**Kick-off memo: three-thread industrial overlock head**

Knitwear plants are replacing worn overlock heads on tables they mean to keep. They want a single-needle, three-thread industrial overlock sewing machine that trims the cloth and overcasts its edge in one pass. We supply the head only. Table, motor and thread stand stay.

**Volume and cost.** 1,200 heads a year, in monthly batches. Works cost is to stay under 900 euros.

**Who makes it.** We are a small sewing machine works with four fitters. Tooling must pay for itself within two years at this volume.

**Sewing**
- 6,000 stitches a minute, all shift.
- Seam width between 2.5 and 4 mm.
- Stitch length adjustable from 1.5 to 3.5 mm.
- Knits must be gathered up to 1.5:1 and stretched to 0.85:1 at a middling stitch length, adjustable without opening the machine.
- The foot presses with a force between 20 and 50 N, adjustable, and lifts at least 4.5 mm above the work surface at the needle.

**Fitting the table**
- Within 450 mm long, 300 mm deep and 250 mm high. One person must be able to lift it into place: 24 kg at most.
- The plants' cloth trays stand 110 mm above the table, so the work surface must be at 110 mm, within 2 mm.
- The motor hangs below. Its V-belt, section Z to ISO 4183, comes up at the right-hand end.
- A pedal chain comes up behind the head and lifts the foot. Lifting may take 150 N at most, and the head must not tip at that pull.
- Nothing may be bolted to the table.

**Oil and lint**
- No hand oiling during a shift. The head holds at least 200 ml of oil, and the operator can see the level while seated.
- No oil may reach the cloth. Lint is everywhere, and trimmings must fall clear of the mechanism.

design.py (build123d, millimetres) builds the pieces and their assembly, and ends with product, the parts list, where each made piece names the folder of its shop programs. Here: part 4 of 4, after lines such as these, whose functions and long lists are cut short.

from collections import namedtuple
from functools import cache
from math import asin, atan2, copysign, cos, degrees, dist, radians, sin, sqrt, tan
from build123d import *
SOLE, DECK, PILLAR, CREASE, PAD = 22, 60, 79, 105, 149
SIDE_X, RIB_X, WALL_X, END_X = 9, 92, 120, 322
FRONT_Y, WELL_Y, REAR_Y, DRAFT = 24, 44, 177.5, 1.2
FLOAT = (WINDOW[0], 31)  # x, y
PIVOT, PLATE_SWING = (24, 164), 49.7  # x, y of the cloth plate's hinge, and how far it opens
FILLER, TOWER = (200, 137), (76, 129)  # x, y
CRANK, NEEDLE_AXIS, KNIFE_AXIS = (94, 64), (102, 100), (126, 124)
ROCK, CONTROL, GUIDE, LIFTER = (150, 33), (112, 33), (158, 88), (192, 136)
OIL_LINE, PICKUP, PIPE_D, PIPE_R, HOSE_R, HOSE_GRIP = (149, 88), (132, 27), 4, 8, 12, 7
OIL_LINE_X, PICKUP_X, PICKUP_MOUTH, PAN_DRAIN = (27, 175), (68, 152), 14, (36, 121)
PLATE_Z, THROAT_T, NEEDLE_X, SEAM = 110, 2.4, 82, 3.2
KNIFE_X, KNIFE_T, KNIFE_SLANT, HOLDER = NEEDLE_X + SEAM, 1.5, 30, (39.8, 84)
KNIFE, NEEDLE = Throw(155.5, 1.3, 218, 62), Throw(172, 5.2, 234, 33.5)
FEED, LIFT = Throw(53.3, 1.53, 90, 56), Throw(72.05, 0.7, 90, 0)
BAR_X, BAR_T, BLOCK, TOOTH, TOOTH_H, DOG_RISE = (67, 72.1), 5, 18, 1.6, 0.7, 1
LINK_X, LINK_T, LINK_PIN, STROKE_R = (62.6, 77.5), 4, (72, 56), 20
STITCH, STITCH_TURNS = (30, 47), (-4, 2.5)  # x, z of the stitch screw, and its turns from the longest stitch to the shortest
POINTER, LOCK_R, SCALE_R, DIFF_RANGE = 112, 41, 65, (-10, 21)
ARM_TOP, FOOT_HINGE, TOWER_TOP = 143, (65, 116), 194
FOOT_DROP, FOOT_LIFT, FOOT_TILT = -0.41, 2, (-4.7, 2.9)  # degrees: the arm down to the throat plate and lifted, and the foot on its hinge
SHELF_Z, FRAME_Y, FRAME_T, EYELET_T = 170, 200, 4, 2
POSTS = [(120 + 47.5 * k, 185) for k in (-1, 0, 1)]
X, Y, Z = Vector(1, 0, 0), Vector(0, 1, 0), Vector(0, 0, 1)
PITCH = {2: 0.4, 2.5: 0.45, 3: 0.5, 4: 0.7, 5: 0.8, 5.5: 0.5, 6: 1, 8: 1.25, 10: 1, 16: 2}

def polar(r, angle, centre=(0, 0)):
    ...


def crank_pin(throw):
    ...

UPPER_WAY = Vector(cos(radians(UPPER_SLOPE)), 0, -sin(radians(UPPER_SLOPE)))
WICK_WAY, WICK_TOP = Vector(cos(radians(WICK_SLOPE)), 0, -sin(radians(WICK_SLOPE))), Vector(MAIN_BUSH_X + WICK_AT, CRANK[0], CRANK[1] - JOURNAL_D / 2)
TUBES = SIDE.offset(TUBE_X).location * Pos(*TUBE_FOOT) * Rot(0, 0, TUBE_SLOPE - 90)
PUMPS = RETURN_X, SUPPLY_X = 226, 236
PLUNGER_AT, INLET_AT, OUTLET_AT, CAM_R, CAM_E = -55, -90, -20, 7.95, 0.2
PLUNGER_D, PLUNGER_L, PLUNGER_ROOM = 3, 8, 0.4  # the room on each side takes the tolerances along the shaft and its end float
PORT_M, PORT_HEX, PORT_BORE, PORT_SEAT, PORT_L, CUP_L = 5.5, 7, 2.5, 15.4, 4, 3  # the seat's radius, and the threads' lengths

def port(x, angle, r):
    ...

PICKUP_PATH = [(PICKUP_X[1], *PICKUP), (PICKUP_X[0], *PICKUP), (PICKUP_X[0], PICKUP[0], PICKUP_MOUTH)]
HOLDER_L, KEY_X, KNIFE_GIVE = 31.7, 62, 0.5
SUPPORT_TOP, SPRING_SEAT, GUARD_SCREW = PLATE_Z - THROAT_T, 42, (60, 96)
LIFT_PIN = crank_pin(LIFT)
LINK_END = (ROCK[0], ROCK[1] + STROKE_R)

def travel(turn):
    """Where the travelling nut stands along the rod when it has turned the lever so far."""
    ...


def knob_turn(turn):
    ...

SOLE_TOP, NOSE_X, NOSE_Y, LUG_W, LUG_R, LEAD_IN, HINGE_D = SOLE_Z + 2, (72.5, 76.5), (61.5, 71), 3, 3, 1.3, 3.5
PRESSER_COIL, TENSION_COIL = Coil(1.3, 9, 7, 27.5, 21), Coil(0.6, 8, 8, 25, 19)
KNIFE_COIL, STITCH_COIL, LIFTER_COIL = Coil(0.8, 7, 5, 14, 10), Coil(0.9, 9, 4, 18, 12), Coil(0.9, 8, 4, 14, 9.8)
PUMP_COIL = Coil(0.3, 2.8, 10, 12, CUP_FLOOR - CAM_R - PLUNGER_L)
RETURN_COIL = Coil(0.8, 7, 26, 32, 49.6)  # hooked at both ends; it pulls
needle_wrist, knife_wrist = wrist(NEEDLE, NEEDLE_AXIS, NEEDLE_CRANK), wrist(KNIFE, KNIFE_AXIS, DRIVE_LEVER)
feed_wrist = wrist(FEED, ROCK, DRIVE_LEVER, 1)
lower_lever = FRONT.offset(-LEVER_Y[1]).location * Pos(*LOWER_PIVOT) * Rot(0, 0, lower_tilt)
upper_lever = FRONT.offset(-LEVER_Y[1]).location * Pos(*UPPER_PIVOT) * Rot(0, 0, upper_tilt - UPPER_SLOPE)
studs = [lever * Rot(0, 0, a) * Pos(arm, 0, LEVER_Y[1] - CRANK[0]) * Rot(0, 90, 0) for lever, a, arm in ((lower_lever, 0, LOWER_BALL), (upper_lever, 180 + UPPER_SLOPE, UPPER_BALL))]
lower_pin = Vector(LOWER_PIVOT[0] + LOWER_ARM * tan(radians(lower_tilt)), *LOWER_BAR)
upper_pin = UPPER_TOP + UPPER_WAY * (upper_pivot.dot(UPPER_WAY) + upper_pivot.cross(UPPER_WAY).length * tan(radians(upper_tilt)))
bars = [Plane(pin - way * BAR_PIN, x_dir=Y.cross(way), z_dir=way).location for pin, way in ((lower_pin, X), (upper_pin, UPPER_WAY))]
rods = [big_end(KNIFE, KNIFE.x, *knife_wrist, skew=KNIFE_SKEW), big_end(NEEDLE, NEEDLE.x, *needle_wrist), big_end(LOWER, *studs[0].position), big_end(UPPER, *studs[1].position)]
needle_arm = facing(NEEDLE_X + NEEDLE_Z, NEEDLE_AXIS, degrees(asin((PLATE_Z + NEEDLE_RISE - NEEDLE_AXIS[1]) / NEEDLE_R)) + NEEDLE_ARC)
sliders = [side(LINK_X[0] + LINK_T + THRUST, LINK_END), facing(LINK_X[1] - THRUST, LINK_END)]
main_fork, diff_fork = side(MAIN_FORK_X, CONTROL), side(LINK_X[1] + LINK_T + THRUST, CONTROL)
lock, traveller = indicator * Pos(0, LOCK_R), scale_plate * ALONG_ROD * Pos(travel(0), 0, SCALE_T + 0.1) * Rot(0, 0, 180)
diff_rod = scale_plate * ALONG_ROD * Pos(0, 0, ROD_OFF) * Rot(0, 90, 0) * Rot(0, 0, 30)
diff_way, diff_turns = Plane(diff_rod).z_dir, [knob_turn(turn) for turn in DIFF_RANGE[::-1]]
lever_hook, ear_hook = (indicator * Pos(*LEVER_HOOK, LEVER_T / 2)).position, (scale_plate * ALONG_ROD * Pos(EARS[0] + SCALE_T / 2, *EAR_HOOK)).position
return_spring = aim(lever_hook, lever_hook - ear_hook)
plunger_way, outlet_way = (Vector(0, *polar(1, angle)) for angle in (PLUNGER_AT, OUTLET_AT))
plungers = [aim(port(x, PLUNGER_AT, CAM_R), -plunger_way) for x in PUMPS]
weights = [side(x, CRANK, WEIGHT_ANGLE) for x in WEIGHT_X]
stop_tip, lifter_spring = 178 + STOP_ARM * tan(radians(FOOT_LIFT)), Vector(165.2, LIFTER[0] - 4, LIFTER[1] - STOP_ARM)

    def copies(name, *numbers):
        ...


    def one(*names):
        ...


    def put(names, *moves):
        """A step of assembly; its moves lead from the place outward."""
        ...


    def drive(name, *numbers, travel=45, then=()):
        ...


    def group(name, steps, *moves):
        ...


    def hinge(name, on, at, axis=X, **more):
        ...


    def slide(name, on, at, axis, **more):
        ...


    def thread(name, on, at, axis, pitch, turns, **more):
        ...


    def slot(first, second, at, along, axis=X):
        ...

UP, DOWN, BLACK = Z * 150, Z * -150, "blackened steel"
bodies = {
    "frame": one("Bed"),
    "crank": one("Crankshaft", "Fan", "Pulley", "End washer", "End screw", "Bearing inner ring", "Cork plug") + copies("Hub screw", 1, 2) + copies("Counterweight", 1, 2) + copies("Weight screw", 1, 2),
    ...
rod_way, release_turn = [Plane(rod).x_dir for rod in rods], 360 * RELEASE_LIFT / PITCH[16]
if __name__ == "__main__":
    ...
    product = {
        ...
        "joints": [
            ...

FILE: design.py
            hinge("lower rod", "crank", rods[2].position, type="turn-slide"),
            hinge("upper rod", "crank", rods[3].position, type="turn-slide"),
            hinge("needle", "frame", (WALL_X, *NEEDLE_AXIS)),
            hinge("knife", "frame", (WALL_X, *KNIFE_AXIS)),
            hinge("lower lever", "frame", lower_lever.position, Y),
            hinge("upper lever", "frame", upper_lever.position, Y),
            slide("lower looper", "frame", lower_pin, X),
            slide("upper looper", "frame", upper_pin, UPPER_WAY),
            slide("lower block", "lower lever", lower_pin, Plane(lower_lever).y_dir),
            slide("upper block", "upper lever", upper_pin, Plane(upper_lever).y_dir),
            slide("lower knife", "frame", (KEY_X, *HOLDER), X, range=[-KNIFE_GIVE, 0]),
            hinge("lift block", "crank", (LIFT.x, *LIFT_PIN)),
            slide("main feed", "lift block", (LIFT.x, *LIFT_PIN), Y),
            slide("front feed", "lift block", (LIFT.x, *LIFT_PIN), Y),
            hinge("feed rod", "crank", (FEED.x, *crank_pin(FEED))),
            hinge("rocker", "frame", (LIFT.x, *ROCK)),
            hinge("main link", "main feed", (BAR_X[0], *LINK_PIN)),
            hinge("front link", "front feed", (LINK_X[1], *LINK_PIN)),
            slide("main block", "rocker", sliders[0].position, Z),
            slide("front block", "rocker", sliders[1].position, Z),
            thread("stitch length", "frame", (STITCH[0], FRONT_Y, STITCH[1]), Y, PITCH[6], STITCH_TURNS, holds_by=one("Stitch spring", "Knob nut")),
            hinge("main fork", "frame", main_fork.position),
            hinge("regulating rod", "frame", diff_rod.position, diff_way, range=diff_turns, after={"lock": 180, "differential": DIFF_RANGE[1]}, holds_by=one("Rod washer", "Rod nut")),
            slide("traveller", "frame", diff_rod.position, diff_way, after={"differential": DIFF_RANGE[1]}),
            hinge("differential", "frame", diff_fork.position, range=DIFF_RANGE, after={"lock": 180, "regulating rod": diff_turns[1]}, holds_by=one("Lock screw", "Indicator lever")),
            thread("lock", "differential", lock.position, -X, PITCH[4], (0, 1)),
            *[slide(f"pump {n}", "frame", at.position, plunger_way, range=[-2 * CAM_E, 0]) for n, at in enumerate(plungers, 1)],
            hinge("lifter", "frame", (WALL_X, *LIFTER), -X, range=[FOOT_DROP, FOOT_LIFT], after={"crank": 180}),
            hinge("presser", "lifter", (TOWER[0], *LIFTER), -Z, range=[0, 90], after={"release": release_turn}),
            hinge("foot", "presser", (NOSE_X[0], *FOOT_HINGE), range=FOOT_TILT, after={"lifter": FOOT_LIFT}, holds_by="load"),
            thread("release", "frame", (*TOWER, TOWER_TOP), Z, PITCH[16], (0, release_turn / 360)),
            # The adjusting screw goes further up once the two nuts on the plunger rod are set higher
            thread("pressure", "release", (*TOWER, TOWER_TOP), Z, PITCH[10], (-2.5, 1), after={"pressure lock": 900}, holds_by=one("Lock nut", "Release bushing")),
            thread("pressure lock", "pressure", (*TOWER, TOWER_TOP), Z, PITCH[10], (0, 2.5)),
            slide("plunger", "release", (*TOWER, ARM_TOP), Z, range=[-1.6, 3]),
            hinge("cloth plate", "frame", (*PIVOT, PLATE_Z), -Z, range=[0, PLATE_SWING], holds_by=["Latch spring-1", "Pin-4"]),
            slide("float", "frame", (*FLOAT, SOLE), Z, range=[0, 16], holds_by="load"),
            *[thread(f"tension {n}", "frame", (*at, SHELF_Z), Z, PITCH[5], (-7, 17), comes_out=True, holds_by=[f"Tension spring-{n}", f"Tension knob-{n}"]) for n, at in enumerate(POSTS, 1)],
        ],
        "loops": [
            {"between": ["knife rod", "knife"], "at": [KNIFE.x, *knife_wrist], "axis": list(X)},
            {"between": ["needle rod", "needle"], "at": [NEEDLE.x, *needle_wrist], "axis": list(X)},
            {"between": ["feed rod", "rocker"], "at": [FEED.x, *feed_wrist], "axis": list(X)},
            {"between": ["main block", "main link"], "at": [BAR_X[0] + 2, *LINK_END], "axis": list(X)},
            {"between": ["front block", "front link"], "at": [LINK_X[1] - 2, *LINK_END], "axis": list(X)},
            {"between": ["lower rod", "lower lever"], "type": "ball", "at": list(studs[0].position), "axis": list(X)},
            {"between": ["upper rod", "upper lever"], "type": "ball", "at": list(studs[1].position), "axis": list(X)},
            {"between": ["lower block", "lower looper"], "at": list(lower_pin), "axis": list(Y)},
            {"between": ["upper block", "upper looper"], "at": list(upper_pin), "axis": list(Y)},
            slot("main feed", "frame", (BAR_X[0] + BAR_T / 2, *GUIDE), Y),
            slot("front feed", "frame", (BAR_X[1] + BAR_T / 2, *GUIDE), Y),
            slot("main fork", "stitch length", (STITCH[0], CONTROL[0], STITCH[1]), Z),
            slot("main fork", "main link", (LINK_X[0] - 2, *LINK_END), Y),
            slot("differential", "front link", (LINK_X[1] + LINK_T + 2, *LINK_END), Y),
        ],
        "couples": [{"follows": "traveller", "drive": "regulating rod", "ratio": -PITCH[6] / 360, "between": one("Travelling nut", "Regulating rod")}],
        "followers": [
            {"joint": "plunger", "between": one("Plunger foot", "Presser arm"), "toward": -1},
            {"joint": "lower knife", "between": one("Lower knife", "Upper knife"), "toward": 1},
            *[{"joint": f"pump {n}", "between": [f"Pump plunger-{n}", "Crankshaft-1"], "toward": -1} for n in (1, 2)],
        ],
        "stops": [
            *[{"joint": "traveller", "at": travel(turn) - travel(0), "between": ["Travelling nut-1", stop]} for turn, stop in zip(DIFF_RANGE, ("Rod nut-2", "Indicator lever-1"))],
            *[{"joint": "differential", "at": at, "between": ["Indicator lever-1", stop]} for at, stop in zip(DIFF_RANGE, ("Travelling nut-1", "Knurled nut-2"))],
            {"joint": "stitch length", "at": 360 * STITCH_TURNS[1], "between": one("Main fork", "Bed")},
            {"joint": "stitch length", "at": 360 * STITCH_TURNS[0], "between": ["Horn nut-3", "Bed-1"]},
            {"joint": "lock", "at": 0, "between": one("Lock screw", "Indicator lever")},
            {"joint": "lifter", "at": FOOT_DROP, "between": one("Presser foot", "Throat plate")},
            *[{"joint": "foot", "at": at, "between": one("Presser foot", name)} for at, name in zip(FOOT_TILT, ("Presser arm", "Hold-down"))],
            {"joint": "lifter", "at": FOOT_LIFT, "between": one("Stop screw", "Bed")},
            *[{"joint": "presser", "at": at, "between": one("Presser arm", "Lifter shaft")} for at in (0, 90)],
            {"joint": "release", "at": 0, "between": one("Release bushing", "Top cover")},
            {"joint": "release", "at": release_turn, "between": one("Release bushing", "Tower screw")},
            {"joint": "cloth plate", "at": 0, "between": one("Cloth plate", "Throat plate")},
            {"joint": "cloth plate", "at": PLATE_SWING, "between": one("Cloth plate", "Bed")},
            {"joint": "float", "at": 0, "between": one("Float", "Bottom cover")},
            {"joint": "float", "at": 16, "between": one("Float marker", "Bed")},
        ],
        "bends": [["Latch spring-1", "Pin-4"]],
        "springs": [
            {"copy": "Presser spring-1", "from": ["plunger", [*TOWER, ARM_TOP + 15]], "to": ["pressure", [*TOWER, ARM_TOP + 15 + PRESSER_COIL.fitted]]},
            {"copy": "Stitch spring-1", "from": ["frame", [STITCH[0], FRONT_Y, STITCH[1]]], "to": ["stitch length", [STITCH[0], FRONT_Y - STITCH_COIL.fitted, STITCH[1]]]},
            {"copy": "Knife spring-1", "from": ["frame", [SPRING_SEAT, *HOLDER]], "to": ["lower knife", [SPRING_SEAT + KNIFE_COIL.fitted, *HOLDER]]},
            {"copy": "Lifter spring-1", "from": ["frame", list(lifter_spring - Y * LIFTER_COIL.fitted)], "to": ["lifter", list(lifter_spring)]},
            {"copy": "Return spring-1", "from": ["differential", list(lever_hook)], "to": ["frame", list((return_spring * Pos(0, 0, RETURN_COIL.fitted)).position)]},
            *[{"copy": f"Tension spring-{n}", "from": ["frame", [*at, SHELF_Z + 6]], "to": [f"tension {n}", [*at, SHELF_Z + 6 + TENSION_COIL.fitted]]} for n, at in enumerate(POSTS, 1)],
            *[{"copy": f"Pump spring-{n}", "from": [f"pump {n}", list(at.position + plunger_way * PLUNGER_L)], "to": ["frame", list(at.position + plunger_way * (PLUNGER_L + PUMP_COIL.fitted))]} for n, at in enumerate(plungers, 1)],
        ],
        "order": [
            put("Bed-1", UP),
            put("Crank bushing-2", X * 230), put("Crank bushing-1", X * -120),
            put(copies("Shaft bushing", 1, 2, 5) + one("Looper bushing"), X * -160), put("Shaft bushing-6", X * 60), put("Shaft bushing-4", X * -35, UP), put("Shaft bushing-3", X * -50),
            put("Looper bushing-2", UPPER_WAY * -100), put("Oil window-1", Y * -40), put("Pin-5", X * 30),
            put("Crank seal-1", X * -8, UP), put("Bar seal-1", X * -160), put("Bar seal-2", UPPER_WAY * -100),
            # Crankshaft and drive end
            *group("crankshaft", [put("Crankshaft-1", UP), put("Cork plug-1", X * -20)], X * 300),

            put(copies("Counterweight", 1, 2), Plane(weights[0]).x_dir * 14, DOWN), *drive("Weight screw", travel=14, then=[DOWN]),
            *group("inner bearing", [put("Inner bearing-1", UP), put("Tail seal-1", X * 20), put("Bearing O-ring-1", X * 20)], X * 130), *drive("Spot screw"),
            *group("wick", [put("Wick tube-1", UP), put("Wick-1", WICK_WAY * 70)], WICK_WAY * 90), put("Fan-1", X * 110), *drive("Hub screw", 1, travel=80),
            *group("shield", [put("Bearing housing-1", X * 40), put(one("Bearing inner ring", "Bearing outer ring"), X * 40), put("Bearing retainer-1", X * 40), *drive("Retainer screw")], X * 60),
            *drive("Housing screw"), put("Pulley-1", X * 50), put("End washer-1", X * 20), *drive("End screw"), *drive("Hub screw", 2),
            put("Nipple-1", DOWN), put("Nipple-2", outlet_way * 15, DOWN), put("Intake tube-1", DOWN), put("Oil filter-1", DOWN),
            *[put(copies(name, 1, 2), plunger_way * 80) for name in ("Pump plunger", "Pump spring", "Spring cup")],
            # Needle and knife drives
            put("Collar-2", UP),
            *group("knife drive", [put("Drive lever-1", X * 30), put("Pin-2", X * 30), *drive("Clamp screw", 3), put("Knife rod-1", X * 30)], rod_way[0] * 12, Y * -8, UP),
            *group("needle drive", [put("Needle crank-1", X * 30), put("Pin-1", X * 30), *drive("Clamp screw", 1), put("Needle rod-1", X * 30)], rod_way[1] * 14, UP),
            *[put(f"Rod cap-{n + 1}", rod_way[n] * -12, DOWN) for n in (0, 1)], *drive("Cap screw", 1, 2, 3, 4, travel=36, then=[DOWN]),
            *[step for n, name in enumerate(("Needle shaft", "Knife shaft"), 1) for step in group(name.lower(), [put(f"{name}-1", UP), put(f"Shaft O-ring-{n}", X * -30)], X * -180)],
            *drive("Collar screw", 2, travel=8, then=[UP]),
            put("Collar-1", X * -120), *drive("Collar screw", 1, travel=8, then=[UP]),
            # Loopers
            *[put(f"{name} looper rod-1", rod_way[n] * 12, UP) for name, n in (("Lower", 2), ("Upper", 3))],
            *[put(f"Rod cap-{n + 1}", rod_way[n] * -12, DOWN) for n in (2, 3)], *drive("Cap screw", 5, 6, 7, 8, travel=14, then=[DOWN]),
            *[step for n, name, out, off in ((1, "Lower", [X * 42, UP], [X * -150]), (2, "Upper", [UPPER_WAY * 60, DOWN], [UPPER_WAY * -60])) for step in (
                *group(f"bar {n}", [put(f"Looper bar-{n}", UP), put(f"Fork block-{n}", Plane(bars[n - 1]).z_dir * 20), put(f"Bar pin-{n}", Y * 20)], *out),
                put(f"{name} looper-1", *off) | ({"aside": {copy: list(X * -24) for copy in bodies["lower looper"] + bodies["lower block"]}} if n == 2 else {}), *drive("Grub screw", n, travel=80),
            )],
            *group("upper lever", [put("Upper looper lever-1", UP), put("Ball stud-2", Plane(studs[1]).z_dir * 20)], Plane(upper_lever).y_dir * 10, UP),
            *group("lower lever", [put("Lower looper lever-1", UP), put("Ball stud-1", Plane(studs[0]).z_dir * 20)], Plane(lower_lever).y_dir * 10, UP),
            *[step for n in (1, 2) for step in group(f"lever shaft {n}", [put(f"Lever shaft-{n}", UP), put(f"Lever O-ring-{n}", Y * 20)], Y * 170)], *drive("Collar screw", 4, 5),
            put(copies("Ball cap", 1, 2), UP), *drive("Cap screw", 9, 10, 11, 12, travel=100),
            *group("tubes", [put("Tube holder-1", UP), put("Upper tube-1", Plane(TUBES).y_dir * 40), put("Lower tube-1", Plane(TUBES).y_dir * -40)], X * -1, UP), *drive("Holder screw"),
            # Feed
            *group("feed bars", [put("Lift block-1", UP), put("Feed bar-1", X * -30), put("Feed bar-2", X * 30)], X * -28, UP),
            put("Feed segment-1", DOWN),
            *[step for n, way, detour in ((1, -X, []), (2, X, [Z * -6, Y * -11])) for step in group(f"link {n}", [put(f"Feed link-{n}", UP), put([f"Link pin-{n}", f"Slot pin-{n}"], way * 20), put(f"Sliding block-{n}", way * -20)], way * 4.4, *detour, DOWN)],
            {"group": "feed drive", "steps": [put("Drive lever-2", UP), put("Pin-3", X * 30), put("Feed rod-1", X * 30)]},
            put("@feed drive", X * -18, DOWN) | {"turn": {"at": [FEED.x, *crank_pin(FEED)], "axis": list(X), "angle": -75}},
            put("Main fork-1", Y * -18, DOWN), *group("front fork", [put("Differential fork-1", UP), *drive("Clamp screw", 7)], Y * -18, DOWN),
            put(one("Rock shaft", "Control shaft"), X * -130), *drive("Clamp screw", 5, 6), put("Guide bushing-1", X * -100), *drive("Shoulder screw", 2, travel=100), put(copies("Horn nut", 1, 2, 3), UP),
            *group("regulator", [put("Stitch screw-1", UP), put("Knob nut-1", Y * -30), put("Stitch knob-1", Y * -30), put("Stitch spring-1", Y * 130)], Y * -130),
            # Oil lines and shield
            *group("oil tube", [put("Oil tube-1", UP), put("Tube plug-1", X * -20)], X * -190), *group("pickup", [put("Pickup tube-1", UP), put("Oil filter-2", Z * -20)], X * -35, DOWN),
            *[{"put": [name], "in_place": "threaded"} for name in one("Supply hose", "Return hose")], put("Oil shield-1", X * -130), *drive("Small screw", 7, 8, travel=30),
            # Differential control
            *group("scale", [
                put("Scale plate-1", UP), put("Slot nut-1", X * 20), put("Travelling nut-1", X * -30), put("Knurled nut-2", X * -30), put("Knob nut-3", X * -30), put("Rod nut-2", X * -30),
                *group("rod", [put("Regulating rod-1", UP), put("Knurled nut-1", diff_way * 30), put("Knob nut-2", diff_way * 30)], diff_way * 140),
                put("Rod washer-1", diff_way * -30), put("Rod nut-1", diff_way * -30),
            ], X * -40),
            *drive("Plate screw", 1, 2), put("Collar-3", X * -30), *drive("Collar screw", 3, travel=12, then=[X * -30]), put("Lever spacer-1", X * -30),
            put("Indicator lever-1", X * -40), put("Lever washer-1", X * -30), *drive("Plate screw", 8), put("Lock screw-1", X * -30), put("Return spring-1", X * -30),
            # Stitch-forming parts
            *group("knife arm", [put("Knife arm-1", UP), put("Upper knife-1", X * -30), put("Blade washer-1", X * -30), *drive("Blade screw"), *drive("Clamp screw", 4)], X * -8.3, UP),
            *group("support", [
                put("Support-1", UP), put("Pin-4", Y * -30), put("Knife spring-1", X * 60), *group("holder", [put("Knife holder-1", UP), put("Key pin-1", Y * -20)], X * 50),
                put("Needle guard-1", Y * 20), *drive("Small screw", 5),
            ], Y * -80),
            *drive("Support screw"), *drive("Small screw", 9, travel=12, then=[UP]), put("Lower knife-1", Vector(0, *polar(12, -90 - KNIFE_SLANT)), X * 1.5, Y * -60), *drive("Knife screw", travel=12, then=[Y * -60]),
            put("Main dog-1", UP), put("Differential dog-1", UP), *drive("Plate screw", 6, travel=100), *drive("Plate screw", 7, travel=18, then=[Y * -70]),
            *group("needle arm", [put("Needle arm-1", UP), put("Needle-1", Plane(needle_arm).y_dir * -30), *drive("Needle screw"), put("Pull-off-1", X * -30), *drive("Small screw", 6), *drive("Clamp screw", 2)], X * -8.3, UP),
            put("Throat plate-1", Z * 3.7, X * -100), *drive("Throat screw"),

            # Presser and covers
            *group("presser", [
                put("Lifter shaft-1", UP), put("Presser arm-1", X * -40), put("Arm pin-1", Z * 30), put("Hold-down-1", X * -30), *drive("Fine screw", 1, 2),
                *group("foot", [put("Presser foot-1", UP), put("Foot tongue-1", UP), put("Foot guard-1", UP), *drive("Fine screw", 3)], Y * -50), *drive("Foot screw"),
            ], X * -170),
            *group("lifter lever", [put("Lifter lever-1", UP), *drive("Clamp screw", 8), *drive("Stop screw"), put("Thin nut-1", Y * 30), put("Lifter spring-1", Y * -30)], X * 30, Y * 60),
            *group("float", [put("Float rod-1", UP), put("Float-1", Z * -30), put("Float marker-1", Z * 50)], DOWN),
            put("Bottom gasket-1", DOWN), put("Bottom cover-1", DOWN), *drive("Bottom screw"), put("Pan gasket-1", DOWN),
            *group("pan", [put("Oil pan-1", DOWN), put("Drain nut-1", UP), put("Drain washer-1", DOWN), *drive("Drain screw")], DOWN), *drive("Pan screw"),
            put("Sealing ring-2", Y * 30), *drive("Oil plug"), put(copies("Isolator", 1, 2, 3, 4), Z * -30),
            *group("plunger", [put("Plunger foot-1", UP), put("Plunger rod-1", Z * 30)], UP),
            put("Top gasket-1", UP), put("Top cover-1", UP), *drive("Cover screw", travel=60), put("Sealing ring-1", UP), *drive("Vent plug"),
            *[put(name, Z * 100) for name in one("Presser spring", "Release bushing")], *group("adjuster", [put("Adjusting screw-1", UP), put("Lock nut-1", Z * -40)], Z * 60),
            put("Thin nut-2", Z * 30), put("Cap nut-1", Z * 30), *drive("Tower screw"),
            put("Needle eyelet-1", X * -150), put("Looper eyelet-1", Y * 100), *drive("Eyelet screw", travel=20, then=[UP]),
            put(copies("Spacer", 1, 2), UP),
            *group("tensions", [
                put("Tension shelf-1", UP), put("Thread frame-1", Y * 30), *drive("Frame screw"), put(copies("Frame nut", 1, 2), Y * -10, DOWN), put(copies("Tension post", 1, 2, 3), UP), put(copies("Post nut", 1, 2, 3), Z * -30),
                put(copies("Tension disc", 1, 3, 5), UP), put(copies("Tension disc", 2, 4, 6), UP), put(copies("Tension spring", 1, 2, 3), UP), put(copies("Tension knob", 1, 2, 3), UP),
            ], UP),
            *drive("Shelf screw", travel=70), put("Chip guard-1", X * -1.5, Y * -80), put("Eye shield-1", X * -1.5, Y * -80), *drive("Plate screw", 3, 4, 5, travel=12, then=[Y * -60]),
            *group("cloth plate", [put("Cloth plate-1", UP), put("Fabric guard-1", UP), put("Latch spring-1", DOWN), *drive("Small screw", 1, 2, 3, 4)], X * -8, Z * 2, X * -150),
            *drive("Shoulder screw", 1, travel=140),
        ],
        "carries": [{"on": one("Cloth plate"), "newtons": 150}],
        "spec": {
            "size": [393, 259, 227], "grams": 21000, "loads": [{"joint": "lifter", "newtons": 150}],
            "flows": [{"of": "oil", "bar": 0.1, "in": list(start), "out": list(end), "bore": 2} for start, end in (
                (Vector(PICKUP_PATH[-1]) + Z, port(RETURN_X, INLET_AT, PORT_SEAT)), (port(SUPPLY_X, OUTLET_AT, PORT_SEAT), (OIL_LINE_X[0] + 6, *OIL_LINE)),
            )],
        },
        "show": [
            {"move": {"lifter": FOOT_LIFT}, "seconds": 0.4}, {"move": {"lifter": 0}, "seconds": 0.4},
            {"move": {"crank": 720}, "seconds": 1.8, "steady": True}, {"move": {"lock": 180}, "seconds": 0.2},
            {"move": {"cloth plate": PLATE_SWING, "stitch length": -1080, "regulating rod": knob_turn(10), "differential": 10}, "seconds": 1},
            {"move": {"crank": 1440, "differential": DIFF_RANGE[1]}, "seconds": 1.8, "steady": True},
            {"move": {"cloth plate": 0, "stitch length": 0, "differential": 10}, "seconds": 0.8}, {"move": {"lock": 0}, "seconds": 0.2},
        ],
    }
